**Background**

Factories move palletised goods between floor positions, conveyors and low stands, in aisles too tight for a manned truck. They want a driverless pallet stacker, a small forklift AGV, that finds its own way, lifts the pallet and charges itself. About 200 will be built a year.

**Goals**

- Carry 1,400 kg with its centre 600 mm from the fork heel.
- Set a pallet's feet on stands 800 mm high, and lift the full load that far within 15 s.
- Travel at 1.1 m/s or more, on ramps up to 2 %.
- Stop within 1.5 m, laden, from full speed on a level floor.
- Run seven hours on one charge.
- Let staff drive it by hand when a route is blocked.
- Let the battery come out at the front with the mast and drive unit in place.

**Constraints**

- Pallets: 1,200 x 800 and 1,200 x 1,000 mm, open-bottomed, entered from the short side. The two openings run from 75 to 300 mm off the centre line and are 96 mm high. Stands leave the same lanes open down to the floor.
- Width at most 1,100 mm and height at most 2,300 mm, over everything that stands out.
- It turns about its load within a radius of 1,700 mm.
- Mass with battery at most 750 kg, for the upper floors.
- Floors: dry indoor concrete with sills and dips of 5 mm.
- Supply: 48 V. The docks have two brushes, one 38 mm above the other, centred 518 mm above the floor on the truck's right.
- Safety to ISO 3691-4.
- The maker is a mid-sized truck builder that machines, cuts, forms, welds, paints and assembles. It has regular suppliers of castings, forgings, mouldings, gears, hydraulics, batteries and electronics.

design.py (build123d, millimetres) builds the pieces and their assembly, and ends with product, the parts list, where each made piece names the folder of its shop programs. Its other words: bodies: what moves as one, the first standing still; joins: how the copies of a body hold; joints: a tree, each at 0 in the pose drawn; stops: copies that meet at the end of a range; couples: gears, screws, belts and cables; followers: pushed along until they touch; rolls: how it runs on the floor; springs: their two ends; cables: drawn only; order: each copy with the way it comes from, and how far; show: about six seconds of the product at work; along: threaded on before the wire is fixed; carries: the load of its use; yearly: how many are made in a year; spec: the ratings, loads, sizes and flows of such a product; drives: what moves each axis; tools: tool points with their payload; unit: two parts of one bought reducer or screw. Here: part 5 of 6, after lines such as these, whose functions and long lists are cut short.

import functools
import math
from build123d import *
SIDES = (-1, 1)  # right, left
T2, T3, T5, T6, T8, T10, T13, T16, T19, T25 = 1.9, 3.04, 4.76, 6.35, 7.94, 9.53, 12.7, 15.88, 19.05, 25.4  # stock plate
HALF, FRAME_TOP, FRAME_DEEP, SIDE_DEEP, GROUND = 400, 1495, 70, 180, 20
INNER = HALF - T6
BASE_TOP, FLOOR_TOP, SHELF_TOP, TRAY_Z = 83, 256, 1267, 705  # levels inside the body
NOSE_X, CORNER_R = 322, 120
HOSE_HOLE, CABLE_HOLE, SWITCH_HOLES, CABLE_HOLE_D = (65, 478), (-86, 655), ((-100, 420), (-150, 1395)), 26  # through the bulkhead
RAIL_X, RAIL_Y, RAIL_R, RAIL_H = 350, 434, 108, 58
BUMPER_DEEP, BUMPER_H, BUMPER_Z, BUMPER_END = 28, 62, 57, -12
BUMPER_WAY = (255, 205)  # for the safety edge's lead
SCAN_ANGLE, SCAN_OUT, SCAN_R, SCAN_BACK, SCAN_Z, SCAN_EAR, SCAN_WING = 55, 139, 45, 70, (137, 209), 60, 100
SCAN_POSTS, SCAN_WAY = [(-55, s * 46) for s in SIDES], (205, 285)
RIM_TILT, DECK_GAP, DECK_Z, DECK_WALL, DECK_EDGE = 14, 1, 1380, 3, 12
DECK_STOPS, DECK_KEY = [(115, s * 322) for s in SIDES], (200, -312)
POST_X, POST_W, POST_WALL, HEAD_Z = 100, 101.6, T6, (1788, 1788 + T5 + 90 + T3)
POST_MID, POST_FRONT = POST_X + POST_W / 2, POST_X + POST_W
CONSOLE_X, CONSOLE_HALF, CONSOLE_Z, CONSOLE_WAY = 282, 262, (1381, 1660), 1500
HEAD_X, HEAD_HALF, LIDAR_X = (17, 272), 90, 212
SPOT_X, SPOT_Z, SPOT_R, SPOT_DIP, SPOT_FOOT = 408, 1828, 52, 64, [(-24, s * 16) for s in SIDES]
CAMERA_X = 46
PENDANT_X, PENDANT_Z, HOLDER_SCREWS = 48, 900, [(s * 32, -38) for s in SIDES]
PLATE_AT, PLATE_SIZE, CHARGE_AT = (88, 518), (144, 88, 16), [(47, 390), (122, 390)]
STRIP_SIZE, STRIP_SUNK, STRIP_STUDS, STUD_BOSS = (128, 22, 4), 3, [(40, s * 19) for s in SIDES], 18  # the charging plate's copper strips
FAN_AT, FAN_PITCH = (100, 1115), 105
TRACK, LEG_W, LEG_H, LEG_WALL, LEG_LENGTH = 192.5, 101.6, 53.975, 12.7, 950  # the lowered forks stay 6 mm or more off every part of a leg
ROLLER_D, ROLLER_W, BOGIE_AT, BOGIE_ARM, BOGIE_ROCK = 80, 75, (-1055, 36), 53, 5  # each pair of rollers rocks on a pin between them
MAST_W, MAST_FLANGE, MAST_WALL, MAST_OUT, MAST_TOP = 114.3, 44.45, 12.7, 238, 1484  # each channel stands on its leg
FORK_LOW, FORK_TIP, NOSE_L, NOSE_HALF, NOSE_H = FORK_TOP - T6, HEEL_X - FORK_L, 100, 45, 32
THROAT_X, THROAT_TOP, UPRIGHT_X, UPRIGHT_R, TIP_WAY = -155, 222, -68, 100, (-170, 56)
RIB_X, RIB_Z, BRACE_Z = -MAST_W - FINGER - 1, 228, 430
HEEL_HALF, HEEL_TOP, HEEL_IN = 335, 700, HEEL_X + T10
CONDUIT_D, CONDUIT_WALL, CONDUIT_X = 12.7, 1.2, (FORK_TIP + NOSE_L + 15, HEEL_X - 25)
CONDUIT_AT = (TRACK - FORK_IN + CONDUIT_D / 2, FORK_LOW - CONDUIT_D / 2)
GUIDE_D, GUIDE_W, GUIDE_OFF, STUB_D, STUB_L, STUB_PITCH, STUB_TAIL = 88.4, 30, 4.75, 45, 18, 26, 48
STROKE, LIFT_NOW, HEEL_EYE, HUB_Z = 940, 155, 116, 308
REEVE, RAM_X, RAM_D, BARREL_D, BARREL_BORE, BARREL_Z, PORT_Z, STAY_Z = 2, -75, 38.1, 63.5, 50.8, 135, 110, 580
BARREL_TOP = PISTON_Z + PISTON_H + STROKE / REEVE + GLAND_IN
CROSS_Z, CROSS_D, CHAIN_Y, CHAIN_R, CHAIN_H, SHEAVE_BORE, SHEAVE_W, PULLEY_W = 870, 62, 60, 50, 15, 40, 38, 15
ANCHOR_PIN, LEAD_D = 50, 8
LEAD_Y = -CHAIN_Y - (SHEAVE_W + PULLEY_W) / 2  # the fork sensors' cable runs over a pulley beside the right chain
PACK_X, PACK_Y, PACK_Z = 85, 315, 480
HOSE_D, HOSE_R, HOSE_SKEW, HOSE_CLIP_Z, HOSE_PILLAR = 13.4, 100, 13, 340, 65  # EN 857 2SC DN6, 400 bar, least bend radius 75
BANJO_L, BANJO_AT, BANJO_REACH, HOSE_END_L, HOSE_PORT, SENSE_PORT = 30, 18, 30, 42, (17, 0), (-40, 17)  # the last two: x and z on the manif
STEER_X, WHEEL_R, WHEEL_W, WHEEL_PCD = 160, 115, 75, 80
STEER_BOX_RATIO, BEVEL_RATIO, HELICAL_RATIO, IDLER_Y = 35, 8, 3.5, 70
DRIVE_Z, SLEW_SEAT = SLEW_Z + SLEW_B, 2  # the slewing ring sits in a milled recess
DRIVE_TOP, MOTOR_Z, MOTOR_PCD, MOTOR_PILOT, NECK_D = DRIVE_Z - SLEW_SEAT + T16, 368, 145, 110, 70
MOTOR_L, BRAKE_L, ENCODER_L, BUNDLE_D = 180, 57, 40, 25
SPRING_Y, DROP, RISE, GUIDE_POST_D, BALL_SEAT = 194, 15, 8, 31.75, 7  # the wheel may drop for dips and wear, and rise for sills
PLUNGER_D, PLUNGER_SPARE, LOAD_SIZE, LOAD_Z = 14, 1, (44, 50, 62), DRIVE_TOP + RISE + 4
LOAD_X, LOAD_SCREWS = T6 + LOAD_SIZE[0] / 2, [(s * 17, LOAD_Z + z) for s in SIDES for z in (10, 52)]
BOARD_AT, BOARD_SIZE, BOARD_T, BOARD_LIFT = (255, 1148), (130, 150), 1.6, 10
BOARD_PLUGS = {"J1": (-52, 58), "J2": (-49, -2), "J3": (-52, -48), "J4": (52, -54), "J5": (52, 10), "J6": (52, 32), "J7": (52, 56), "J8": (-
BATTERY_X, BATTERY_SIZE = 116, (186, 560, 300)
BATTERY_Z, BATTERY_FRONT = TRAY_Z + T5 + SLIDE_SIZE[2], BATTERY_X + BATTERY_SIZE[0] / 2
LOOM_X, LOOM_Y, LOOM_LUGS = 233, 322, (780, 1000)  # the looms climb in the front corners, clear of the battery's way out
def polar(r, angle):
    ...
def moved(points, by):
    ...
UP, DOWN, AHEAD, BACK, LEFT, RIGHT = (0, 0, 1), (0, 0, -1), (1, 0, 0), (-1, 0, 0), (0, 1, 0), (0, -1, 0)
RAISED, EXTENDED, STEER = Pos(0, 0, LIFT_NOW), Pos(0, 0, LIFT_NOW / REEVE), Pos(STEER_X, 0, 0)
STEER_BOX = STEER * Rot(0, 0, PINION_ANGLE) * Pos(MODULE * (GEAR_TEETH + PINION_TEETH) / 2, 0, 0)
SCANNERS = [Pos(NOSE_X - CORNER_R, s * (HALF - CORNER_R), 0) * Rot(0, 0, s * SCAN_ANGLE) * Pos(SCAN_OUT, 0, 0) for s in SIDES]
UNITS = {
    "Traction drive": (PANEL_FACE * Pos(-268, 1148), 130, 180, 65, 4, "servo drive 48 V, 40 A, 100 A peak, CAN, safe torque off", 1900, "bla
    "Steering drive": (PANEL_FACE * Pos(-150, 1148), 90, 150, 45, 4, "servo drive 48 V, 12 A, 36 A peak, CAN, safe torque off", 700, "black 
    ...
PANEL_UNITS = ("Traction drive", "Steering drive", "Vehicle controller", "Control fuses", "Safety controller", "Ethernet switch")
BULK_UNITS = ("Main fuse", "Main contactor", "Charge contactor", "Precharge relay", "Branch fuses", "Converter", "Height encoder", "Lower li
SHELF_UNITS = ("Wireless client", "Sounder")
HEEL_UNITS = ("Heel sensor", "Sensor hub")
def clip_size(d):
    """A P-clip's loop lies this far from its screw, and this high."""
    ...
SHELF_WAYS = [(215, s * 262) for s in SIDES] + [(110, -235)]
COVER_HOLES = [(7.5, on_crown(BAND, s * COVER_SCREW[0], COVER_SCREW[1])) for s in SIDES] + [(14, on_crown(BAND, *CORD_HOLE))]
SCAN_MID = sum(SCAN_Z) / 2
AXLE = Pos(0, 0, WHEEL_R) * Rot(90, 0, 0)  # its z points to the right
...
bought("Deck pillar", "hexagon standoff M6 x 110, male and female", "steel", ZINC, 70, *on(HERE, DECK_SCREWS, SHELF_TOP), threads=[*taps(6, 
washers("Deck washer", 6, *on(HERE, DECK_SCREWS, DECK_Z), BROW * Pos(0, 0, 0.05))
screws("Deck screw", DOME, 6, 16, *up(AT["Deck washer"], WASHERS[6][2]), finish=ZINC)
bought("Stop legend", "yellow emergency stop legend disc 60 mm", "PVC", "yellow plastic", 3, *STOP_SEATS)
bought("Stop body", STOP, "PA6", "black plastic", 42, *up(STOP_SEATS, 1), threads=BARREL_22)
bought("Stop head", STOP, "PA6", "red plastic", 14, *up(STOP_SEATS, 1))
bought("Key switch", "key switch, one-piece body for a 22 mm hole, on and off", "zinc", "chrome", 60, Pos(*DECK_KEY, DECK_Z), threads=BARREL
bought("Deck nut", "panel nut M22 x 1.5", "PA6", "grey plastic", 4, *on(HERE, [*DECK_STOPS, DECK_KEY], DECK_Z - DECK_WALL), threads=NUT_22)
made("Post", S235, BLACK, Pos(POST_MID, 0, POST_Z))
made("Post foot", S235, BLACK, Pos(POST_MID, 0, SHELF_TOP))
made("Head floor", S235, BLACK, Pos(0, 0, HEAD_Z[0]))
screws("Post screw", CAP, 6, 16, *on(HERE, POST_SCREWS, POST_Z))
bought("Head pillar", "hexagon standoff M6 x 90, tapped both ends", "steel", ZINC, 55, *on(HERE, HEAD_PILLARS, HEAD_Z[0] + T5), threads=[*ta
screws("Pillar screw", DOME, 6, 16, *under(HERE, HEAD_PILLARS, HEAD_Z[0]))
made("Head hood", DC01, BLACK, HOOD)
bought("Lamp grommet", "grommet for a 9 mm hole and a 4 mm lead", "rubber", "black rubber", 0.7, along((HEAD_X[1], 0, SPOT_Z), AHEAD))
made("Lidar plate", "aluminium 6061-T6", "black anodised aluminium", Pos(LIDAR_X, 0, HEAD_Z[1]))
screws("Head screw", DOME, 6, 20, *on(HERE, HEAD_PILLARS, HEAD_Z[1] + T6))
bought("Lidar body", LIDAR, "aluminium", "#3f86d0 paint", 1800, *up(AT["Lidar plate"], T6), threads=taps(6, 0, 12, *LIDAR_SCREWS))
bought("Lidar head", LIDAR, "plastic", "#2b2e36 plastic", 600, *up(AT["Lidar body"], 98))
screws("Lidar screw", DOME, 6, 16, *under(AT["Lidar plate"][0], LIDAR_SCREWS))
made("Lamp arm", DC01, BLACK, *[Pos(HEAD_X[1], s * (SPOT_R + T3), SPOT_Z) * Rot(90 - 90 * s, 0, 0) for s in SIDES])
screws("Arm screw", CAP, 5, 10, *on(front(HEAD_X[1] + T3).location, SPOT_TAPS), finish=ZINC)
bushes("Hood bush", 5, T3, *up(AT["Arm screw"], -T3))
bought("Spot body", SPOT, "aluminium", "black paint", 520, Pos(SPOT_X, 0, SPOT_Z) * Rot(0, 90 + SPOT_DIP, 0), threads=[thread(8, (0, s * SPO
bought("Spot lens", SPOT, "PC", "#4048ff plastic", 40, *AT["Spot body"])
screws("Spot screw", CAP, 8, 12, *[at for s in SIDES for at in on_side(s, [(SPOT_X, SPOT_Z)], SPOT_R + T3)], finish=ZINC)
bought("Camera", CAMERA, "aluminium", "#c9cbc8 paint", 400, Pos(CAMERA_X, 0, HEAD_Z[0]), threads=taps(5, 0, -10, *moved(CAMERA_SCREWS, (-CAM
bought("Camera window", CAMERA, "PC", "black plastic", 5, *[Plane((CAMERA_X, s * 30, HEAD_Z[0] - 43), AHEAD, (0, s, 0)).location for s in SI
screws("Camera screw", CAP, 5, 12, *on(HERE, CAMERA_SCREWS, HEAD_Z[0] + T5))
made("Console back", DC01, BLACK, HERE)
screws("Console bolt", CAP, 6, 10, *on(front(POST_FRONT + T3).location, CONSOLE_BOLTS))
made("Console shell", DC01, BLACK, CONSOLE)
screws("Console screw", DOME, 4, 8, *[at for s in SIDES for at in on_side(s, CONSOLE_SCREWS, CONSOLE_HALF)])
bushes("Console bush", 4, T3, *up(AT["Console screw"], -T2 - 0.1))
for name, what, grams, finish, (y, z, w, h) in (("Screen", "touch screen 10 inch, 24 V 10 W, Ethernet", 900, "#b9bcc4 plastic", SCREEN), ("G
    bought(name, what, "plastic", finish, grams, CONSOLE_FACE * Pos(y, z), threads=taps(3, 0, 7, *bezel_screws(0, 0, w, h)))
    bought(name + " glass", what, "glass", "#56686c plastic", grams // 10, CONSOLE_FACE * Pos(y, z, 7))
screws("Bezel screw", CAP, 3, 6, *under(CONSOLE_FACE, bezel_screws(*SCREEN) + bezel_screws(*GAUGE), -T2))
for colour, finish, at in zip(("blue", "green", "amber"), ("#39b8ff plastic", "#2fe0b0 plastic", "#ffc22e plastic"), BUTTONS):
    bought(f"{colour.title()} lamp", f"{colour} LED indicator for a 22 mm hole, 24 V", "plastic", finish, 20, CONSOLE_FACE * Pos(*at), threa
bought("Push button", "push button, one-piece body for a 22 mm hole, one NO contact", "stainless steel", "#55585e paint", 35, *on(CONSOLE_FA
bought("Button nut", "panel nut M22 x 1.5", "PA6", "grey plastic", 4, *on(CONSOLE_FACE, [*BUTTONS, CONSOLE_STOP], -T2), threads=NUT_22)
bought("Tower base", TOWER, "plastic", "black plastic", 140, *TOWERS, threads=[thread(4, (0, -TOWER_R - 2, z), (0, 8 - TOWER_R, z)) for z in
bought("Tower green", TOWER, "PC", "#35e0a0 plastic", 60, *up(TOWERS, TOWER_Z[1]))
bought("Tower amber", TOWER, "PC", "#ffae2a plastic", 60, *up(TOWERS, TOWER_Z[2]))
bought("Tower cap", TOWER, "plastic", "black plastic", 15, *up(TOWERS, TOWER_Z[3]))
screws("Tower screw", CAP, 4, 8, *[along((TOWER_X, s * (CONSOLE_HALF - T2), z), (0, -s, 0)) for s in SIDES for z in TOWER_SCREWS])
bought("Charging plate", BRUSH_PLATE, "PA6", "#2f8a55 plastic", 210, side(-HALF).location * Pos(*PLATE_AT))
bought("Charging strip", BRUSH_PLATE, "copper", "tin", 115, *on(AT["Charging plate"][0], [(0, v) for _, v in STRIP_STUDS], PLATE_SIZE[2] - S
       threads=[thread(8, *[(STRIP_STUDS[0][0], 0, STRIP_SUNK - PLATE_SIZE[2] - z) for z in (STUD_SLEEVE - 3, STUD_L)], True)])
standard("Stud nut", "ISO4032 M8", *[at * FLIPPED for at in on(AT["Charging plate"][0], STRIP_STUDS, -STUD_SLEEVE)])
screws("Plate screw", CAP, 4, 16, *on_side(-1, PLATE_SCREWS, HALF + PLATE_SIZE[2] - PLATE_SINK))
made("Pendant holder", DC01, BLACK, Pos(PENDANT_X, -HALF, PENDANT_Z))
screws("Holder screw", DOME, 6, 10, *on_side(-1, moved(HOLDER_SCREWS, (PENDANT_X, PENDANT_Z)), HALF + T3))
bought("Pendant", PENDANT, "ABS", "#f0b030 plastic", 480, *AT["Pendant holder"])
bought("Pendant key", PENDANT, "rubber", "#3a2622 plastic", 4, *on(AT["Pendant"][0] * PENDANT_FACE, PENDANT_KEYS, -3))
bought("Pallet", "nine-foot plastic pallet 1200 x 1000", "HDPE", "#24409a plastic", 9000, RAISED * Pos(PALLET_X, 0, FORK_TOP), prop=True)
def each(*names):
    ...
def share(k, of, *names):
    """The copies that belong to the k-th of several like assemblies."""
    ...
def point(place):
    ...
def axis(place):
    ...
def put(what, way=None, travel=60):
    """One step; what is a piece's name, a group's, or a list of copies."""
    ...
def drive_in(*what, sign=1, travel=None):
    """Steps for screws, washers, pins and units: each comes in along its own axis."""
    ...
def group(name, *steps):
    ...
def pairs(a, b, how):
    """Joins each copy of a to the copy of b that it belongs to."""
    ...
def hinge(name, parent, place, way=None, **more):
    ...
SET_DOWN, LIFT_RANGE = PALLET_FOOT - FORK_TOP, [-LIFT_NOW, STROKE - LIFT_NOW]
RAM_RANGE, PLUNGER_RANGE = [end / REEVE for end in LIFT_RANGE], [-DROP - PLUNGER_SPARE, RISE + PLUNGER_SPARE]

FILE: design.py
JOINTS = [
    {"name": "suspension", "type": "slide", "on": "chassis", "moves": "suspension", "at": [STEER_X, 0, DRIVE_Z], "axis": list(UP), "range": [-DROP, RISE]},
    {"name": "load plunger", "type": "slide", "on": "chassis", "moves": "load plunger", "at": [LOAD_X, 0, LOAD_Z], "axis": list(UP), "range": PLUNGER_RANGE},
    hinge("steering", "suspension", AT["Slew inner ring"][0], range=[-90, 90]),
    hinge("pinion", "suspension", AT["Steering output"][0]),
    hinge("steering rotor", "suspension", AT["Steering rotor"][0]),
    hinge("traction", "steering", STEER * AXLE, LEFT),
    hinge("idler", "steering", STEER * Pos(0, IDLER_Y, CHEST_Z)),
    hinge("traction rotor", "steering", AT["Traction rotor"][0]),
    {"name": "lift", "type": "slide", "on": "chassis", "moves": "lift", "at": [-MAST_W / 2, 0, BRACE_Z], "axis": list(UP), "range": LIFT_RANGE},
    {"name": "ram", "type": "slide", "on": "chassis", "moves": "ram", "at": [RAM_X, 0, BARREL_TOP], "axis": list(UP), "range": RAM_RANGE},
    *[hinge(f"sheave {k + 1}", "ram", at * Pos(0, 0, SHEAVE_W / 2)) for k, at in enumerate(AT["Sheave"])],
    hinge("cable pulley", "ram", AT["Cable pulley"][0] * Pos(0, 0, PULLEY_W / 2)),
    # The pallet only lies on the forks; the floor takes it while they sink the last 8 mm
    {"name": "pallet", "type": "slide", "on": "lift", "moves": "pallet", "at": point(AT["Pallet"][0]), "axis": list(UP), "range": [0, SET_DOWN], "loose": True},
    *[hinge(f"mast roller {k + 1}", "lift", at * Pos(0, 0, GUIDE_OFF + 10), LEFT) for k, at in enumerate(STUBS)],
    *[hinge(f"bogie {k + 1}", "chassis", at, LEFT, range=[-BOGIE_ROCK, BOGIE_ROCK]) for k, at in enumerate(BOGIES)],
    *[hinge(f"load roller {k + 1}", f"bogie {k // 2 + 1}", at, LEFT) for k, at in enumerate(ROLLERS)],
    *[hinge(f"swivel {k + 1}", "chassis", at) for k, at in enumerate(AT["Castor housing"])],
    *[hinge(f"castor wheel {k + 1}", f"swivel {k + 1}", at, LEFT) for k, at in enumerate(CASTOR_HUBS)],
]
WELDS = [  # MAG fillet welds, but for the groove between barrel and ram base, which is welded through and left proud
    *[(name, "Bulkhead") for name in ("Mast channel", "Leg", "Ram seat", "Ram stay", "Base plate", "Floor plate", "Web", "Right side", "Left side", "Tray ledge", "Top shelf")],
    ("Leg cheek", "Leg"), ("Leg gusset", "Leg"), ("Leg gusset", "Mast channel"), ("Mast channel", "Leg"), ("Leg", "Ram seat"), ("Web", "Base plate"), ("Web", "Floor plate"), ("Front plate", "Base plate"), ("Front plate", "Floor plate"),
    *[(wall, plate) for wall in ("Right side", "Left side") for plate in ("Base plate", "Floor plate", "Top shelf", "Frame cap")], ("Cover lug", "Top shelf"), ("Deck lug", "Top shelf"), ("Stop bracket", "Top shelf"),
    ("Fork side", "Heel plate"), ("Fork side", "Fork top"), ("Fork nose", "Fork top"), ("Roller plate", "Heel plate"), ("Roller plate", "Carriage brace"), ("Carriage brace", "Heel plate"),
    ("Fork side", "Carriage brace"), ("Fork side", "Carriage rib"), ("Carriage rib", "Roller plate"), ("Carriage rib", "Heel plate"), ("Chain lug", "Heel plate"), ("Conduit", "Fork top"), ("Guide sleeve", "Drive plate"),
    ("Steering stop", "Drive plate"), ("Castor cheek", "Castor crown"), ("Ram base", "Barrel"), ("Ram collar", "Barrel"), ("Bumper ledge", "Bumper rail"), ("Post foot", "Post"), ("Head floor", "Post")]
PRESSED = [("Roller bearing outer", "Roller core"), ("Swivel bearing outer", "Castor housing"), ("Swivel bearing inner", "Kingpin"), ("Guide bush", "Guide sleeve"),
           ("Steering lug", "Motor adapter"), ("Wiper", "Gland"), ("Rocker bush", "Rocker"), ("Mast pin", "Mast channel")]
# Each bush's serrated spigot is pressed in and then riveted over
PRESSED += [("Panel bush", "Electrical plate"), ("Skirt bush", "Skirt"), ("Tray bush", "Battery tray"), ("Bracket bush", "Scanner bracket"), ("Hood bush", "Head hood"), ("Console bush", "Console back")]
GLUED = [("Inset", "Cover"), ("Cover block", "Cover"), ("Cover block right", "Cover"), ("Safety edge", "Bumper rail"), ("Screen glass", "Screen"), ("Gauge glass", "Gauge")]
JOINS = [*[j for how, joined in (("weld", WELDS), ("press", PRESSED), ("glue", GLUED)) for a, b in joined for j in pairs(a, b, how)],
         *[[copy, wall, "weld"] for k, wall in enumerate(each("Right side", "Left side")) for copy in share(k, 2, "Tray ledge", "Loom lug")],
         *[[f"Chain lug-{k}", f"Fork side-{k + 1}", "weld"] for k in (1, 2)],
         *[[axle, f"Rocker-{k + 2}", "press"] for k in range(2) for axle in share(k, 2, "Roller axle")],
         ["Pendant-1", "Pendant holder-1", "rests"]]


def ram_at(rise):
    """The ram's place, with the idlers on its crosshead rolled that far along their chains and cable."""
    return {"ram": rise, **{idler: round(math.degrees(rise / CHAIN_R), 1) for idler in ("sheave 1", "sheave 2", "cable pulley")}}


def roller_steps(k):
    way, mine = axis(ROLLERS[k]), lambda *names: share(k, 4, *names)
    rings = list(zip(mine("Roller bearing inner"), mine("Roller bearing outer")))
    return group(f"roller {k + 1}", put(mine("Roller core", "Roller tyre")), put(list(rings[0]), tuple(-v for v in way), 20), put(list(rings[1]), way, 20))

def bogie_steps(k):
    """A bogie is stacked up on the bench from its inner rocker outward, and goes into the leg as one."""
    way, mine = axis(PIVOTS[k]), lambda *names: share(k, 2, *names)
    rockers = [group(f"rocker {2 * k + n + 1}", put(mine("Rocker")[n:n + 1]), put(mine("Rocker bush")[n:n + 1], way, 12)) for n in range(2)]
    inner, outer = [f"@{rocker['group']}" for rocker in rockers][::SIDES[k]]
    return [*rockers, roller_steps(2 * k), roller_steps(2 * k + 1),
            group(f"bogie {k + 1}", put(inner), put(mine("Roller axle"), way, 12), put(mine("Roller spacer")[::2], way, 105), *[put(f"@roller {2 * k + n}", way, 105) for n in (1, 2)],
                  put(mine("Roller spacer")[1::2], way, 14), put(outer, way, 12)),
            put(f"@bogie {k + 1}", UP, 90), put(mine("Bogie pin"), tuple(-v for v in way), 140)]


def anchor_steps(k):
    mine = lambda *names: share(k, 4, *names)
    return [group(f"anchor {k + 1}", put(mine("Chain anchor")), put(mine("Anchor lock nut"), DOWN, 66)), put(f"@anchor {k + 1}", UP, 58), put(mine("Anchor nut"), DOWN, 32)]


def castor_steps(k):
    mine = lambda *names: share(k, 2, *names)
    rings = list(zip(mine("Swivel bearing inner"), mine("Swivel bearing outer")))
    return [group(f"castor fork {k + 1}", put(mine("Castor crown")), put(mine("Castor cheek"), DOWN, 20)),
            group(f"castor {k + 1}", put(mine("Castor housing")), put(list(rings[0]), DOWN, 20), put(list(rings[1]), UP, 20), put(mine("Kingpin"), DOWN, 120),
                  *drive_in(mine("Kingpin washer"), mine("Kingpin screw")), put(f"@castor fork {k + 1}", DOWN, 20), *drive_in(mine("Crown screw")),
                  put(mine("Castor centre", "Castor tyre", "Castor bearings"), DOWN, 90), put(mine("Castor axle"), LEFT, 75), *drive_in(mine("Castor washer"), mine("Castor axle screw")),
                  *[put([shim], UP, 20) for shim in mine("Castor shim")]),
            put(f"@castor {k + 1}", DOWN, 250)]


ORDER = [
    *[group(f"channel {k + 1}", put(share(k, 2, "Mast channel")), *drive_in(share(k, 2, "Mast pin"))) for k in range(2)],
    put("Bulkhead"), put("@channel 1", BACK), put("@channel 2", BACK), put("Ram seat", BACK, 120), put("Leg", BACK, 120), put("Leg gusset", UP), put("Leg cheek", BACK, 160), put("Ram stay", BACK),
    put("Base plate", AHEAD), put("Web", UP), put("Floor plate", UP), put("Front plate", AHEAD), put("Right side", RIGHT), put("Left side", LEFT),
    put("Tray ledge", UP), put("Loom lug", UP), put("Top shelf", AHEAD, 90), put("Cover lug", UP), put("Deck lug", UP), put("Stop bracket", UP), put("Frame cap", UP, 140),
    *bogie_steps(0), *bogie_steps(1), *drive_in("Axle washer", "Axle screw", "Bogie stop"),
    *castor_steps(0), *castor_steps(1), *drive_in("Castor screw", travel=32),
    *drive_in(*BULK_UNITS, *SHELF_UNITS, "Unit screw", ["Lead clip-2"], ["Clip screw-4"]),
    # The posts' screws are left finger tight until the drive unit has set the posts parallel
    put("Guide seat", UP, 20), put("Guide post", UP, 20), *drive_in("Guide washer", "Guide screw"),
    group("drive", put("Drive plate"), put("Steering stop", UP, 20), put("Guide sleeve", UP, 80), put(each("Guide bush")[::2], DOWN, 35), put(each("Guide bush")[1::2], UP, 35),
          put(each("Slew outer ring", "Slew inner ring"), DOWN), *drive_in("Slew screw"), put("Ring gear", DOWN), *drive_in("Gear screw"),
          put(each("Gearbox case", "Gearbox input", "Gearbox idler", "Gearbox output"), DOWN, 90), *drive_in("Gearbox screw"),
          put("Motor adapter", UP), *drive_in("Adapter screw", "Steering lug"),
          put(each("Traction stator", "Traction rotor", "Brake body", "Brake disc", "Traction encoder"), UP), *drive_in("Motor screw"),
          put("Cable arm", UP), *drive_in("Cable arm screw", ["Bundle clip-1"], ["Clip screw-1"]),
          put(each("Steering case", "Steering output", "Steering stator", "Steering rotor", "Steering encoder"), UP, 90), *drive_in("Steering screw"),
          put("Pinion key", tuple(PINION_AT.x_axis.direction), 5), put("Pinion", DOWN, 52), *drive_in("Pinion washer", "Pinion screw"),
          put(each("Wheel rim", "Drive tyre"), RIGHT, 70), *drive_in("Wheel screw", "Zero switch", "Zero screw")),
    {"put": ["@drive"], "path": [[0, 0, 450], [400, 0, 0]]}, put("Drive spring", UP, 220), put("Spring cap", UP, 20), *drive_in("Cap screw", travel=82),
    group("load cylinder", put(each("Load cylinder", "Load plunger")), *drive_in("Pressure switch")),
    {"put": ["@load cylinder"], "path": [[0, 0, 450], [400, 0, 0]]}, *drive_in("Load screw"),
    {"put": each("Guide stay"), "path": [[0, 0, 120], [320, 0, 0]]}, *drive_in(each("Stay washer")[:4], each("Stay screw")[:4]),
    *drive_in(each("Stay washer")[4:], each("Stay screw")[4:], ["Bundle clip-2"], ["Clip screw-2"], travel=130),
    *drive_in("Hose grommet", "Lead grommet", "Hose pillar"),
    group("gland", put("Gland"), put("Wiper", UP, 10), *drive_in("Breather")),
    group("plunger", put("Ram"), put("Piston stud", DOWN, 30), put("Piston", DOWN, 45), put("Piston seal", DOWN, 15)),
    group("cylinder", put("Barrel"), put("Ram collar", UP, 40), put("Ram base", DOWN, 20), put("@plunger", UP, 480), put("@gland", UP, 220), *drive_in("Gland screw")),
    put("@cylinder", BACK, 120), *drive_in("Base screw"), put("Ram strap", BACK, 90), *drive_in("Strap screw"), *anchor_steps(0), *anchor_steps(1),
    put(each("Port banjo", "Port fitting"), LEFT, 15), *drive_in(["Hose end-1"], "Hose clip", ["Clip screw-5"]),
    group("carriage", put("Heel plate"), put("Fork side", DOWN, 335), put("Carriage rib", AHEAD, 130), put("Carriage brace", AHEAD, 170), put("Roller plate", AHEAD, 180), put("Chain lug", AHEAD, 130),
          put("Fork top", DOWN, 90), put("Conduit", DOWN), put("Fork nose", DOWN),
          *[put(share(k, 4, "Mast roller stub", "Mast roller ring"), axis(at), 25) for k, at in enumerate(STUBS)], *drive_in("Stub plate", sign=-1),
          *drive_in("Stub screw", "Tip sensor", "Tip screw", *HEEL_UNITS, "Heel screw"), *drive_in(["Lead clip-1"], ["Clip screw-3"], travel=40), *anchor_steps(2), *anchor_steps(3)),
    group("crosshead", put("Crosshead"), *[put(share(k, 2, "Sheave race", "Sheave"), (0, s, 0), 56) for k, s in enumerate(SIDES)], put("Cable pulley", RIGHT, 18), *drive_in("Sheave washer", "Sheave screw")),
    put("@carriage", UP, 1350), put("@crosshead", UP, 30), *drive_in("Ram screw"), put("Mast tie", UP, 100), *drive_in("Tie screw"),
    group("pack", put(each("Pack manifold", "Pack motor", "Pack tank")), *drive_in("Pack bolt")), put("@pack", AHEAD, 320), *drive_in("Pack screw"),
    {"put": ["Hose end-2"], "path": [[0, -110, 0], [0, 0, 300], [350, 0, 0]]},
    *drive_in("Charging socket", "Return socket", travel=50), *drive_in("Socket nut", sign=-1, travel=38),
    group("charging plate", put("Charging plate"), put("Charging strip", RIGHT, 45), *drive_in("Stud nut")), put("@charging plate", RIGHT, 30), *drive_in("Plate screw"),
    *drive_in("Fan", "Fan guard", "Fan washer", "Fan screw"),
    group("panel", put("Electrical plate"), *drive_in("Panel bush", *PANEL_UNITS, "Drive screw", "Board pillar", "IO board", "Board screw")),
    *drive_in("Panel pillar"), put("@panel", AHEAD, 320), *drive_in("Panel nut"),
    group("tray", put("Battery tray"), *drive_in("Tray bush", "Slide strip", "Slide screw")), put("@tray", AHEAD, 220), *drive_in("Tray screw"),
    *[group(f"bracket {k + 1}", put(share(k, 2, "Scanner bracket")), *drive_in(share(k, 2, "Bracket bush")), put(share(k, 2, "Scanner spacer"), UP, 10), *drive_in(share(k, 2, "Spacer screw"))) for k in range(2)],
    group("skirt", put("Skirt"), *drive_in("Skirt bush")), put("@skirt", AHEAD, 360), *drive_in("Skirt screw", "Docking sensor", "Docking screw"),
    *[{"put": [f"@bracket {k + 1}"], "path": [[0, 0, -28], [round(v, 1) for v in 90 * at.x_axis.direction]]} for k, at in enumerate(SCANNERS)], *drive_in("Bracket screw"),
    group("bumper", put("Bumper rail"), put("Bumper ledge", UP, 20), put("Safety edge", AHEAD, 400)), put("@bumper", AHEAD, 400), *drive_in("Bumper screw"),
    *[put(share(k, 2, "Scanner housing", "Scanner optic", "Scanner cap"), tuple(at.x_axis.direction), 90) for k, at in enumerate(SCANNERS)], *drive_in("Scanner screw"),
    group("lidar", put("Lidar plate"), put(each("Lidar body", "Lidar head"), UP, 20), *drive_in("Lidar screw")),
    group("hood", put("Head hood"), *drive_in("Hood bush")),
    group("post", put("Post"), put("Post foot", DOWN, 20), put("Head floor", UP, 20), put(each("Camera", "Camera window"), DOWN, 20), *drive_in("Camera screw", "Head pillar", "Pillar screw"),
          put("@hood", UP, 100), put("@lidar", UP, 20), *drive_in("Head screw", "Lamp grommet"), put("Lamp arm", AHEAD, 20), *drive_in("Arm screw"), put(each("Spot body", "Spot lens"), AHEAD, 80), *drive_in("Spot screw")),
    put("@post", UP, 250), *drive_in("Post screw", "Deck pillar", "Cover peg"),
    group("console back", put("Console back"), *drive_in("Console bush")), put("@console back", AHEAD, 20), *drive_in("Console bolt"),
    group("console", put("Console shell"), *[put(share(k, 2, "Tower base", "Tower green", "Tower amber", "Tower cap"), (0, s, 0), 20) for k, s in enumerate(SIDES)], *drive_in("Tower screw"),
          put(each("Screen", "Screen glass"), AHEAD, 45), put(each("Gauge", "Gauge glass"), AHEAD, 45), *drive_in("Bezel screw"), put(each("Stop legend")[2:], AHEAD, 10),
          put(share(2, 3, "Stop body", "Stop head"), AHEAD, 55), put(each("Blue lamp", "Green lamp", "Amber lamp", "Push button"), AHEAD, 50), put("Button nut", BACK, 48)),
    put("@console", AHEAD, 90), *drive_in("Console screw"),
    # Battery, cover and deck go on last, so seven screws open the body and four more let the battery slide out
    put("Battery", AHEAD, 320), *drive_in("Battery screw"),
    group("cover", put("Cover"), put("Inset", AHEAD, 30), put(each("Cover block", "Cover block right"), BACK, 30), *drive_in("Cord grommet", travel=10)),
    {"put": ["@cover"], "path": [[0, 0, 10], [300, 0, 0]]}, *drive_in("Cover washer", "Cover screw"),
    group("deck", put("Deck"), put(each("Stop legend")[:2], UP, 10), *[put(share(k, 3, "Stop body", "Stop head"), UP, 55) for k in range(2)], put("Key switch", UP, 50), put("Deck nut", DOWN, 45)),
    put("@deck", AHEAD, 280), *drive_in("Deck washer", "Deck screw"),
    put("Pendant holder", RIGHT, 10), *drive_in("Holder screw"), put(each("Pendant", "Pendant key"), UP, 120), put("Pallet", UP, 120),
]


# ---------------------------------------------------------------- wiring
def run(d, *way, body="chassis", r=None):
    """A cable's points along straight runs from corner to corner, bent round at r, or at four diameters."""
    way = [Vector(p) for p in way]
    legs = [b - a for a, b in zip(way, way[1:])]
    wanted = [0, *[(r or 4 * d) * math.tan(math.radians(a.get_angle(b)) / 2) for a, b in zip(legs, legs[1:])], 0]
    room = [min(1, (leg.length - 1) / (a + b or 1)) for leg, a, b in zip(legs, wanted, wanted[1:])]
    points = [(way[0], legs[0])]
    for k, (a, b) in enumerate(zip(legs, legs[1:])):
        cut = wanted[k + 1] * min(room[k:k + 2])
        points += [(way[k + 1] - a.normalized() * cut, a), (way[k + 1] + b.normalized() * cut, b)]
    return [[body, [round(v, 1) for v in p], [round(v, 3) for v in heading.normalized()]] for p, heading in [*points, (way[-1], legs[-1])]]


def lead(d, finish, *way):
    return {"d": d, "finish": finish, "through": run(d, *way)}


def flexing(d, finish, *runs):
    """A cable that crosses joints: a run on each body, with a free loop between them."""
    return {"d": d, "finish": finish, "through": [p for body, *way in runs for p in run(d, *way, body=body)]}


def plug(name, k=0, across=0, out=35):
    """A unit's socket, and the first corner in front of it."""
    place, _, h, deep, sockets = UNITS[name][:5]
    return [tuple((place * Pos(across, socket_at(h, sockets, k), deep + 8 + lift)).position) for lift in (0, out)]


def into(name, k=0, across=0, out=35):
    return plug(name, k, across, out)[::-1]

def on_board(name, along_it=0, out=60):
    """The corner in front of one of the board's plugs, and the plug."""
    x, y = BOARD_PLUGS[name]
    return [tuple((AT["IO board"][0] * Pos(x, y + along_it, BOARD_T + lift)).position) for lift in (out, 10)]


def rise(start, x, y, end):
    """From a point up or down the loom at x and y, then across to the corners of end."""
    return [(x, y, start), (x, y, end[0][2]), *end]


def loom(s, k):
    """The k-th place in the loom on side s, strapped to the loom lugs."""
    return (LOOM_X + LOOM_STEP * (k // 4), s * (LOOM_Y + LOOM_STEP * (k % 4)))


def from_battery(y, k, low):
    """From the battery's plug into the right loom, and down it."""
    return [(POLE_X, y, POLE_Z), (POLE_X + 55, y, POLE_Z), (*loom(-1, k), POLE_Z - 70 - 3 * (y - POLES[0])), (*loom(-1, k), low)]


RED, DARK, GREY, ORANGE, GREEN, YELLOW = "#b3261e rubber", "black rubber", "grey plastic", "#e8751a plastic", "#2f8f4e plastic", "#e0c020 plastic"
LOOM_STEP, LANE, UNDER_TRAY, OVER_BATTERY, CORE_D = 13, 270, 684, 1050, 7.5  # cables cross the body only under the tray and over the battery
CORD_D, COIL_PITCH = 6, 17
POLE_X, POLE_Z, POLES = BATTERY_FRONT + 16, BATTERY_Z + BATTERY_SIZE[2] - 55, (-243, -230, -217, -204, -193)
FUSE_IN, FUSE_OUT, SWITCHED = plug("Main fuse", 0, 0, 100), plug("Main fuse", 1, 0, 85), plug("Main contactor", 2, 0, 70)
BOX_X, BOX_TOP, SERVO_AT = STEER_X - 76, MOTOR_Z + 165, (STEER_BOX * Pos(0, 0, DRIVE_TOP + STEER_BOX_L + SERVO_L + 32)).position
RELAY, SENSE_AT = (PACK_X + 100, PACK_Y, PACK_Z + 120), (PACK_X + SENSE_PORT[0], PACK_Y - 60 - PORT_OUT, PACK_Z + SENSE_PORT[1])
MINUS_STUD, PLUS_STUD = [(x, STUD_L - HALF, z) for x, z in moved(STRIP_STUDS, PLATE_AT)]
LOW_SWITCH, HIGH_SWITCH, ZERO = (UNITS[name][0].position for name in ("Lower limit switch", "Upper limit switch", "Zero switch"))
CORD, WIRE_AT, WIRE_Z = COVER_HOLES[2][1].position, (-30, UNITS["Height encoder"][0].position.Y - 20), UNITS["Height encoder"][0].position.Z + UNITS["Height encoder"][2] / 2
ARM_EYE, STAY_EYE, FORK_EYE, WALL_EYE = [(at * Pos(-clip_size(d)[0], 0, clip_size(d)[1])).position for name, d in (("Bundle clip", BUNDLE_D), ("Lead clip", LEAD_D)) for at in AT[name]]
BUNDLE = [(BOX_X, 0, BOX_TOP), (BOX_X, 0, ARM_EYE.Z), tuple(ARM_EYE + (25, 0, 0)), (290, 0, ARM_EYE.Z), (290, -60, 650), (290, -110, STAY_EYE.Z), tuple(STAY_EYE + (0, 42, 0)), tuple(STAY_EYE + (0, -40, 0))]


def strand(way, u, v):
    """The corners of a cable that lies at u and v in a bundle along way."""
    legs = [(Vector(b) - Vector(a)).normalized() for a, b in zip(way, way[1:])]
    off = Vector(u, v, 0)
    points = [Vector(way[0]) + off]
    for corner, a, b in zip(way[1:], legs, [*legs[1:], legs[-1]]):
        mitre = (a + b).normalized()
        points.append(Vector(corner) + off - a * (off.dot(mitre) / a.dot(mitre)))
        off -= mitre * (2 * off.dot(mitre))
    return [tuple(p) for p in points]


def steered(d, finish, seat, place, end):
    """From the motor's terminal box through the clip over the steering axis, in a slack loop to the clip on the stay, then up the right loom."""
    way = strand(BUNDLE, *polar(4.4 if d == CORE_D else 8.4, 60 * seat))
    return {"d": d, "finish": finish, "through": run(CORE_D, *way[:3], body="steering") + run(CORE_D, *way[4:], *rise(way[-1][2], *place, end))}


def shared(place, s):
    """Two thin leads take one place in a loom."""
    return (place[0] + s * 3.2, place[1])


def to_left(x, y, z, k, end):
    """Along the bulkhead, across under the tray and up the left loom."""
    return [(x, y, z), (x, 205, z), *rise(z, *loom(1, k), end)]


def coil_lead(start, lane, k, end, finish=DARK):
    """From the contactors up between the converter and the guide stay, and over to the left loom."""
    x, y, z = 72 + 7 * lane, -246, UNDER_TRAY - 6 * lane
    return lead(4, finish, *start, (x, y, start[-1][2] + 14), (x, y, z), *to_left(44, -190, z, k, end))


def over_sheave(y):
    """A cable's points over the crosshead, from the bulkhead's side to the carriage's."""
    return [["ram", [round(RAM_X + u, 1), y, round(CROSS.position.Z + v, 1)], [round(-v / CHAIN_R, 3), 0, round(u / CHAIN_R, 3)]] for u, v in (polar(CHAIN_R, 45 * k) for k in range(5))]


def chain(k):
    fixed, lifted = (point(at * Pos(0, 0, ANCHOR_PIN + 8)) for at in ANCHORS[k::2])
    return {"d": CHAIN_H, "finish": "blackened steel", "through": [["chassis", fixed, list(UP)], *over_sheave(fixed[1]), ["lift", lifted, list(DOWN)]]}


def up_post(dx, dy, start, *onward):
    """From a socket up the inside of the post to the height of the next corner."""
    x = POST_MID + dx
    return [*start, (x, dy, start[-1][2]), (x, dy, onward[0][2]), *onward]


def to_console(k, start, *onward):
    """Through the post's hole into the console; k is the cable's place in the hole."""
    y, z = polar(7.5 * (k < 6), 60 * k)
    return up_post(10 * (k % 3) + 28 * (k == 6), y, start, (POST_FRONT + 18, y, CONSOLE_WAY + z), *onward)


def from_deck(start, way, end):
    return [start, (*start[:2], SHELF_TOP + 22), (*way, SHELF_TOP + 22), (*way, end[0][2]), *end]


def tip_lead(s):
    """Back through a fork's conduit, through its heel and up between the chain lugs to the hub."""
    eye, (y, z), (x, low), socket = FORK_LOW - NOSE_H / 2, CONDUIT_AT, TIP_WAY, HEEL_IN + 20
    way = [(FORK_TIP + T5 + 28, TRACK, eye), (FORK_TIP + 55, TRACK, eye), (CONDUIT_X[0] - 14, y, z), (CONDUIT_X[1] + 10, y, z), (x, y + 10, low), (x, 30, low), (socket + 18, 10, RIB_Z), (socket + 18, 10, HUB_Z), (socket, 10, HUB_Z)]
    return flexing(4, YELLOW, ("lift", *[(x, s * y, z + LIFT_NOW) for x, y, z in way]))


def trunk():
    """From the hub through the clip on the fork's upright, over the pulley and through the clip and the grommet on the bulkhead."""
    hub, wall = UNITS["Sensor hub"][0].position, CABLE_HOLE[1]
    fixed = run(LEAD_D, tuple(WALL_EYE + (0, 0, 10)), (WALL_EYE.X, LEAD_Y, wall + 68), (-30, LEAD_Y, wall + 12), (44, LEAD_Y, wall - 16), (66, -40, wall - 8), *to_left(66, 0, wall - 8, 1, into("Safety controller", 3, 10, 70)))
    lifted = run(LEAD_D, tuple(FORK_EYE + (0, 0, 10)), (FORK_EYE.X, FORK_EYE.Y, hub.Z - 34), (hub.X + 6, -66, hub.Z - 22), (hub.X + 6, -40, hub.Z - 10), tuple(hub + (6, -20, -10)), body="lift")
    return {"d": LEAD_D, "finish": YELLOW, "through": [[body, p, [-v + 0.0 for v in way]] for body, p, way in fixed[::-1]] + over_sheave(LEAD_Y) + lifted}


def oil_hose():
    """Straight up from the banjo and through its clip, then in two wide bends through the bulkhead to the power unit."""
    start, end = ((at * Pos(0, 0, HOSE_END_L)).position for at in AT["Hose end"])
    turn_y = start.Y + (end.X - start.X) * math.tan(math.radians(HOSE_SKEW))
    return {"d": HOSE_D, "finish": DARK, "through": run(HOSE_D, start, (start.X, start.Y, end.Z), (end.X, turn_y, end.Z), end, r=HOSE_R)}


def pendant_cord():
    """A spiral cord from the pendant across the cover, and its straight tail through the grommet."""
    grip = Vector(PENDANT_X, -HALF - 57, PENDANT_Z - 110)
    line = Edge.make_spline([grip - (0, 0, 22), (PENDANT_X + 55, -HALF - 44, 722), (206, -414, 790), (286, -400, 858), (338, -345, 908), (352, -238, 974), (356, -137, 1057), (353, 92, 1255)])
    steps = 3 * round(line.length / COIL_PITCH)
    coil = [(line.location_at(k / steps, frame_method=FrameMethod.CORRECTED) * Pos(*polar(CORD_D, 120 * k))).position for k in range(steps + 1)]
    turns = [["chassis", [round(v, 1) for v in p], [round(v, 3) for v in (b - a).normalized()]] for a, p, b in zip(coil, coil[1:], coil[2:])]
    tail = run(CORD_D, tuple(CORD + (8, 0, 0)), tuple(CORD + (-42, -3, 0)), (275, 262, 1305), (222, 270, 1305), *rise(1305, 222, 270, into("Safety controller", 2, 5, 70))[1:])
    return {"d": CORD_D, "finish": DARK, "through": run(CORD_D, grip, grip - (0, 0, 10)) + turns + tail}


# Rails
#   48 V: battery (51.2 V, 100 Ah, 150 A) > main fuse 125 A > main contactor > traction drive (40 A, 100 A peak) and pump (55 A); 25 mm2, red and black
#   48 V precharge: a relay and 22 ohm across the main contactor (2.3 A at most); the contactor closes once the drives report 90% of the battery's volts
#   48 V switched, branch fuse 40 A: steering drive (12 A, 36 A peak); 6 mm2
#   48 V ahead of the contactor: by the branch fuse 15 A, the converter (8 A), which the key switch turns on; by the charge contactor, the charging plate's plus strip (100 A, 25 mm2)
#   48 V, charging by hand: plus socket > main fuse > battery, with no contactor between (100 A, 25 mm2), so a charger wakes a flat battery, with the key on or off
#   24 V: converter (14 A) > control fuses > safety controller with scanners and fork sensors (7.5 A), vehicle controller (3 A), Ethernet switch (4 A), IO board J1 (5 A)
#   24 V safe: IO board J1 > two force-guided relays of the safety controller in series (2 A) > a cable of its own > J8, where the board reads it back > pump relay, lowering valve and precharge relay
#   3.3 V: made on the IO board (0.5 A)
# Drivers and inputs
#   traction motor (three cores of 10 mm2) and its encoder: traction drive, in the bundle over the steering axis
#   brake (1.25 A) and main contactor coil: each on a monitored two-pole output of the safety controller, broken on the DC side against its own varistor
#   steering servo with its encoder, and the zero switch: steering drive, orange hybrid cable and grey lead
#   second channels of the traction and steering encoders: safety controller, yellow cables; it picks the scanners' fields by speed and angle, and holds travel forks first to 0.3 m/s, and travel at large steering angles to a limit that tests have still to find
#   fork tip and heel sensors: sensor hub > yellow trunk cable over the crosshead's pulley > safety controller
#   three stop buttons, safety edge and pendant: safety controller; it takes the drives' torque off and drops brake, safe rail and main contactor
#   both scanners: safety controller; it has the drive stop on a ramp, then takes the torque off and drops brake and safe rail, and the contactor stays in
#   both sockets' pilot contacts: safety controller, which allows no travel while either plug is in; the charger's enable loop runs through both, so it stops before either pole parts
#   charging plate: its plus strip is dead until the docking sensor finds the dock and the charge contactor closes, by the battery's leave
#   pump relay, lowering valve and precharge relay: IO board J2; signal towers, spot lamp and sounder: J3; console lamps: J4; limit switches, and the pressure switch that stops the pump after a delay: J5; push buttons: J6; fan: J9; charge contactor: J10
#   height encoder, battery, gauge, drives, safety controller and IO board (J7): CAN; docking sensor: vehicle controller
#   lidar, camera, screen and wireless client: the Ethernet switch's powered ports, green cables
# The 48 V cables and the traction motor's are single cores; each of the others holds all the cores of its part
CABLES = [
    # 48 V, plus
    lead(11, RED, *from_battery(POLES[0], 12, FUSE_IN[0][2]), *FUSE_IN[::-1]),
    lead(11, RED, *FUSE_OUT, *into("Main contactor", 0, 0, 48)),
    lead(11, RED, *SWITCHED, *rise(SWITCHED[0][2], *loom(-1, 8), into("Traction drive", 0, -7, 70))),
    lead(11, RED, *plug("Main contactor", 2, 9, 45), (134, -278, UNDER_TRAY + 11), (20, -190, UNDER_TRAY + 11), (20, 205, UNDER_TRAY + 11), (238, 268, UNDER_TRAY + 11), (238, PACK_Y - 8, RELAY[2]), (RELAY[0], PACK_Y - 8, RELAY[2])),
    lead(11, RED, (CHARGE_AT[0][0], 42 - HALF, CHARGE_AT[0][1]), (CHARGE_AT[0][0], -317, CHARGE_AT[0][1]), (121, -325, 400), (131, -322, 297), *into("Main fuse", 1, -11, 12)),
    lead(11, RED, PLUS_STUD, (165, -368, PLUS_STUD[2]), (178, -268, 470), (150, -250, 410), *into("Charge contactor", 0, -6, 46)),
    lead(11, RED, *plug("Charge contactor", 2, -6, 46), (112, -275, FUSE_OUT[0][2] + 20), *into("Main fuse", 1, 9, 44)),
    lead(4, RED, *plug("Main contactor", 0, 11, 20), *into("Precharge relay", 0, -8, 60)),
    lead(4, RED, *plug("Precharge relay", 2, -8, 62), *into("Main contactor", 2, 13, 20)),
    lead(6, RED, *plug("Main contactor", 0, -9, 30), *into("Branch fuses", 0, 0, 73)),
    lead(6, RED, *plug("Branch fuses", 1, 0, 100), *into("Converter", 0, -8, 90)),
    lead(7, RED, *plug("Main contactor", 2, -9, 32), *into("Branch fuses", 2, 0, 75)),
    lead(7, RED, *plug("Branch fuses", 3, 0, 70), *rise(500, *loom(-1, 3), into("Steering drive", 0, -8, 110))),
    # 48 V, minus
    lead(11, DARK, (POLE_X, POLES[1], POLE_Z), (LANE + 5, POLES[1], POLE_Z), *into("Traction drive", 0, 7, 180)),
    lead(11, DARK, *from_battery(POLES[3], 13, UNDER_TRAY + 11), (33, -180, UNDER_TRAY + 11), (33, 190, UNDER_TRAY + 11), (252, 255, UNDER_TRAY + 11), (252, PACK_Y + 10, RELAY[2] + 18), (RELAY[0], PACK_Y + 10, RELAY[2] + 18)),
    lead(11, DARK, *from_battery(POLES[2], 9, CHARGE_AT[1][1]), (195, -300, CHARGE_AT[1][1]), (CHARGE_AT[1][0], -300, CHARGE_AT[1][1]), (CHARGE_AT[1][0], 42 - HALF, CHARGE_AT[1][1])),
    lead(11, DARK, MINUS_STUD, (176, -378, MINUS_STUD[2]), (176, -374, CHARGE_AT[1][1]), (CHARGE_AT[1][0] + 10, 38 - HALF, CHARGE_AT[1][1])),
    lead(6, DARK, *from_battery(POLES[4], 14, plug("Converter")[0][2]), *into("Converter", 0, 8, 110)),
    lead(7, DARK, *plug("Traction drive", 1, 9, 40), *into("Steering drive", 0, 8, 60)),
    # Contactor coils, and the sockets' pilots
    lead(4, YELLOW, *[(x, y - HALF, z - 8) for (x, z), y in ((CHARGE_AT[1], 42), (CHARGE_AT[1], 60), (CHARGE_AT[0], 60), (CHARGE_AT[0], 42))]),
    coil_lead(plug("Precharge relay", 1, 0, 20), 0, 8, on_board("J2", 4)),
    coil_lead(plug("Charge contactor", 1, 0, 16), 1, 10, on_board("J10")),
    coil_lead([(CHARGE_AT[0][0] + 8, 42 - HALF, CHARGE_AT[0][1]), (CHARGE_AT[0][0] + 8, -344, CHARGE_AT[0][1]), (102, -330, 402), (102, -262, 402)], 2, 6, into("Safety controller", 3, 4, 80), YELLOW),
    coil_lead(plug("Main contactor", 1, 0, 18), 3, 5, into("Safety controller", 0, 4, 70), YELLOW),
    # 24 V and the buses
    lead(6, RED, *plug("Converter", 1, 8, 90), *rise(plug("Converter", 1)[0][2], *loom(-1, 0), [(LOOM_X, 20, plug("Control fuses")[0][2]), *into("Control fuses", 0, 0, 60)])),
    lead(4, RED, *plug("Converter", 1, -8, 90), *rise(plug("Converter", 1)[0][2], *loom(-1, 1), from_deck((*DECK_KEY, DECK_Z - 42), (224, -256), [(224, -256, 1225)])[-2::-1])),
    lead(5, RED, *plug("Control fuses", 1, 0, 22), *into("Ethernet switch", 2, -10, 27)),
    lead(5, RED, *plug("Control fuses", 2, 0, 75), *into("Safety controller", 0, -10, 20)),
    lead(5, RED, *plug("Control fuses", 3, 0, 40), *into("Vehicle controller", 3, 9, 25)),
    lead(5, RED, *plug("Control fuses", 4, 0, 90), *on_board("J1", 3, 126)),
    lead(4, RED, *plug("Safety controller", 1, 13, 30), *on_board("J1", -5, 121)),
    lead(5, YELLOW, *plug("Safety controller", 0, 10, 20), *on_board("J8", 0, 111)),
    lead(5, YELLOW, *plug("Safety controller", 1, -10, 45), *into("Traction drive", 3, -8, 75)),
    lead(5, YELLOW, *plug("Traction drive", 3, 8, 25), *into("Steering drive", 3, -8, 45)),
    lead(5, GREY, *plug("Steering drive", 3, 8, 35), *into("Vehicle controller", 3, -9, 25)),
    lead(5, GREY, *plug("Vehicle controller", 2, 0, 62), *into("Safety controller", 2, -4, 22)),
    lead(5, GREY, *plug("Vehicle controller", 2, 9, 105), *on_board("J7", 0, 156)),
    lead(5, GREEN, *plug("Vehicle controller", 0, 9, 25), *into("Ethernet switch", 0, -10, 45)),
    lead(5, GREY, (POLE_X, -180, POLE_Z + 12), (LANE - 20, -180, POLE_Z + 12), *into("Vehicle controller", 0, -9, 165)),
    lead(4, DARK, (FAN_AT[0], INNER - 28, FAN_AT[1]), (FAN_AT[0], INNER - 53, FAN_AT[1]), *on_board("J9", 0, 67)),
    # Drive unit
    *[steered(CORE_D, ORANGE, 2 * n, loom(-1, k), into("Traction drive", 1, 8 * n - 14, 64 + 16 * n)) for n, k in enumerate((4, 16, 17))],
    steered(6, GREEN, 1, loom(-1, 10), into("Traction drive", 2, 0, 80)),
    steered(5, YELLOW, 3, shared(loom(-1, 6), -1), into("Safety controller", 3, -10, 90)),
    steered(5, DARK, 5, shared(loom(-1, 6), 1), into("Safety controller", 0, -4, 100)),
    flexing(8, ORANGE, ("suspension", tuple(SERVO_AT + (0, -8, 0)), tuple(SERVO_AT + (0, -8, 15))),
            ("chassis", (262, 200, 662), *rise(662, *loom(1, 12), [(loom(1, 12)[0], -100, OVER_BATTERY), *into("Steering drive", 1, 0, 90)]))),
    flexing(5, YELLOW, ("suspension", tuple(SERVO_AT + (0, 8, 0)), tuple(SERVO_AT + (0, 8, 15))), ("chassis", (232, 200, 645), *rise(645, *loom(1, 3), into("Safety controller", 3, -3, 60)))),
    flexing(4, GREY, ("suspension", tuple(ZERO + (0, 0, 15)), tuple(ZERO + (0, 0, 30))), ("chassis", (95, -112, 480), (95, -112, 640), *rise(640, *loom(-1, 2), into("Steering drive", 2, 0, 90)))),
    # Lift
    *map(chain, range(2)),
    oil_hose(),
    lead(5, DARK, (LOAD_X, 0, LOAD_Z + LOAD_SIZE[2] + PORT_OUT), (LOAD_X, 0, SENSE_AT[2]), (SENSE_AT[0], 190, SENSE_AT[2]), SENSE_AT),
    lead(4, GREY, *[tuple((AT["Pressure switch"][0] * Pos(0, 0, z)).position) for z in (SWITCH_L, SWITCH_L + 26)], (76, 75, 440), *to_left(76, 75, 638, 13, on_board("J5"))),
    lead(4, DARK, (PACK_X + 115, PACK_Y - 25, PACK_Z), (PACK_X + 140, PACK_Y - 25, PACK_Z), *rise(PACK_Z, *loom(1, 9), on_board("J2", 0))),
    lead(4, DARK, (RELAY[0], PACK_Y - 15, RELAY[2] - 20), (RELAY[0] + 25, PACK_Y - 15, RELAY[2] - 20), *rise(RELAY[2] - 20, *loom(1, 2), on_board("J2", -4))),
    lead(5, GREY, (-30, -98, WIRE_Z), (-30, SWITCH_HOLES[0][0] + 4, SWITCH_HOLES[0][1]), (64, SWITCH_HOLES[0][0] + 4, SWITCH_HOLES[0][1]), (64, -96, 660), *to_left(54, 0, 660, 0, into("Vehicle controller", 1, -9, 120))),
    lead(4, GREY, tuple(LOW_SWITCH + (-4.5, 9, 0)), tuple(LOW_SWITCH + (-4.5, 26, 0)), (-6, -151, 392), (-18, -125, 402), (-18, -104, 416), (72, -104, 416), (72, -104, 654), *to_left(30, 0, 654, 4, on_board("J5", 4))),
    lead(4, GREY, tuple(HIGH_SWITCH + (-4.5, 9, 0)), tuple(HIGH_SWITCH + (-4.5, 26, 0)), (-4.5, -150, 1362), (-15, *SWITCH_HOLES[1]), (35, *SWITCH_HOLES[1]), (35, -170, 1310), (*SHELF_WAYS[2], 1310), (*SHELF_WAYS[2], 1248), (200, -200, 1248), (200, 305, 1248), *on_board("J5", -4, 120)),
    flexing(1, "steel", ("chassis", (*WIRE_AT, WIRE_Z), (*WIRE_AT, WIRE_Z + 5)), ("lift", (*WIRE_AT, BRACE_Z + LIFT_NOW - 5), (*WIRE_AT, BRACE_Z + LIFT_NOW))),  # the height encoder's draw wire, which winds onto its drum
    *map(tip_lead, SIDES),
    flexing(4, GREY, ("lift", *plug("Heel sensor", 0, 0, 18), *into("Sensor hub", 0, 0, 30))),
    trunk(),
    # Safety
    *[lead(6, YELLOW, *[tuple((at * Pos(-x, 0, SCAN_MID)).position) for x in (SCAN_BACK, SCAN_OUT - 6)], (SCAN_WAY[0], s * SCAN_WAY[1], 292),
           *rise(292, *loom(s, 7), into("Safety controller", 1, 4 + 6 * s, 90))) for s, at in zip(SIDES, SCANNERS)],
    lead(4, YELLOW, (RAIL_X + T5, BUMPER_WAY[1], BUMPER_Z), (*BUMPER_WAY, BUMPER_Z), (*BUMPER_WAY, 215), (SCAN_WAY[0], SCAN_WAY[1] - 7, 215), (SCAN_WAY[0], SCAN_WAY[1] - 7, 282), *rise(282, *loom(1, 11), into("Safety controller", 1, 4, 70))),
    lead(4, GREY, (NOSE_X + T3, 0, 228), (300, 0, 228), (300, -90, 200), (265, -150, 195), (265, -220, 195), (SCAN_WAY[0], 7 - SCAN_WAY[1], 210), (SCAN_WAY[0], 7 - SCAN_WAY[1], 282), *rise(282, *loom(-1, 11), into("Vehicle controller", 1, 9, 90))),
    *[lead(5, YELLOW, *from_deck((*at, DECK_Z - 46), way, into("Safety controller", 2, 10 * s, 50))) for s, at, way in zip(SIDES, DECK_STOPS, SHELF_WAYS)],
    lead(4, DARK, *plug("Sounder", 0, 0, 20), (208, -254, SHELF_TOP + 68), *rise(1240, 208, -254, on_board("J3", -11, 140))[1:]),
    lead(5, GREEN, *plug("Wireless client", 0, 0, 25), (222, 254, SHELF_TOP + 63), *rise(1240, 222, 254, into("Ethernet switch", 0, 10, 70))[1:]),
    # Post, head and console
    lead(6, GREEN, *up_post(15, 20, plug("Ethernet switch", 1, 10, 101), (LIDAR_X, 0, HEAD_Z[0] + 45), (LIDAR_X, 0, HEAD_Z[1] + T6))),
    lead(5, GREEN, *up_post(-15, 18, plug("Ethernet switch", 1, 0, 71), (CAMERA_X, 0, HEAD_Z[0] + 35), (CAMERA_X, 0, HEAD_Z[0]))),
    lead(4, DARK, *up_post(0, 26, on_board("J3", -4, 108)[::-1], (230, 0, SPOT_Z), (330, 0, SPOT_Z), (SPOT_X - 50, 0, SPOT_Z))),
    lead(5, GREEN, *to_console(1, plug("Ethernet switch", 1, -10, 96), (CONSOLE_X - 36, 4, CONSOLE_WAY + 6.5))),
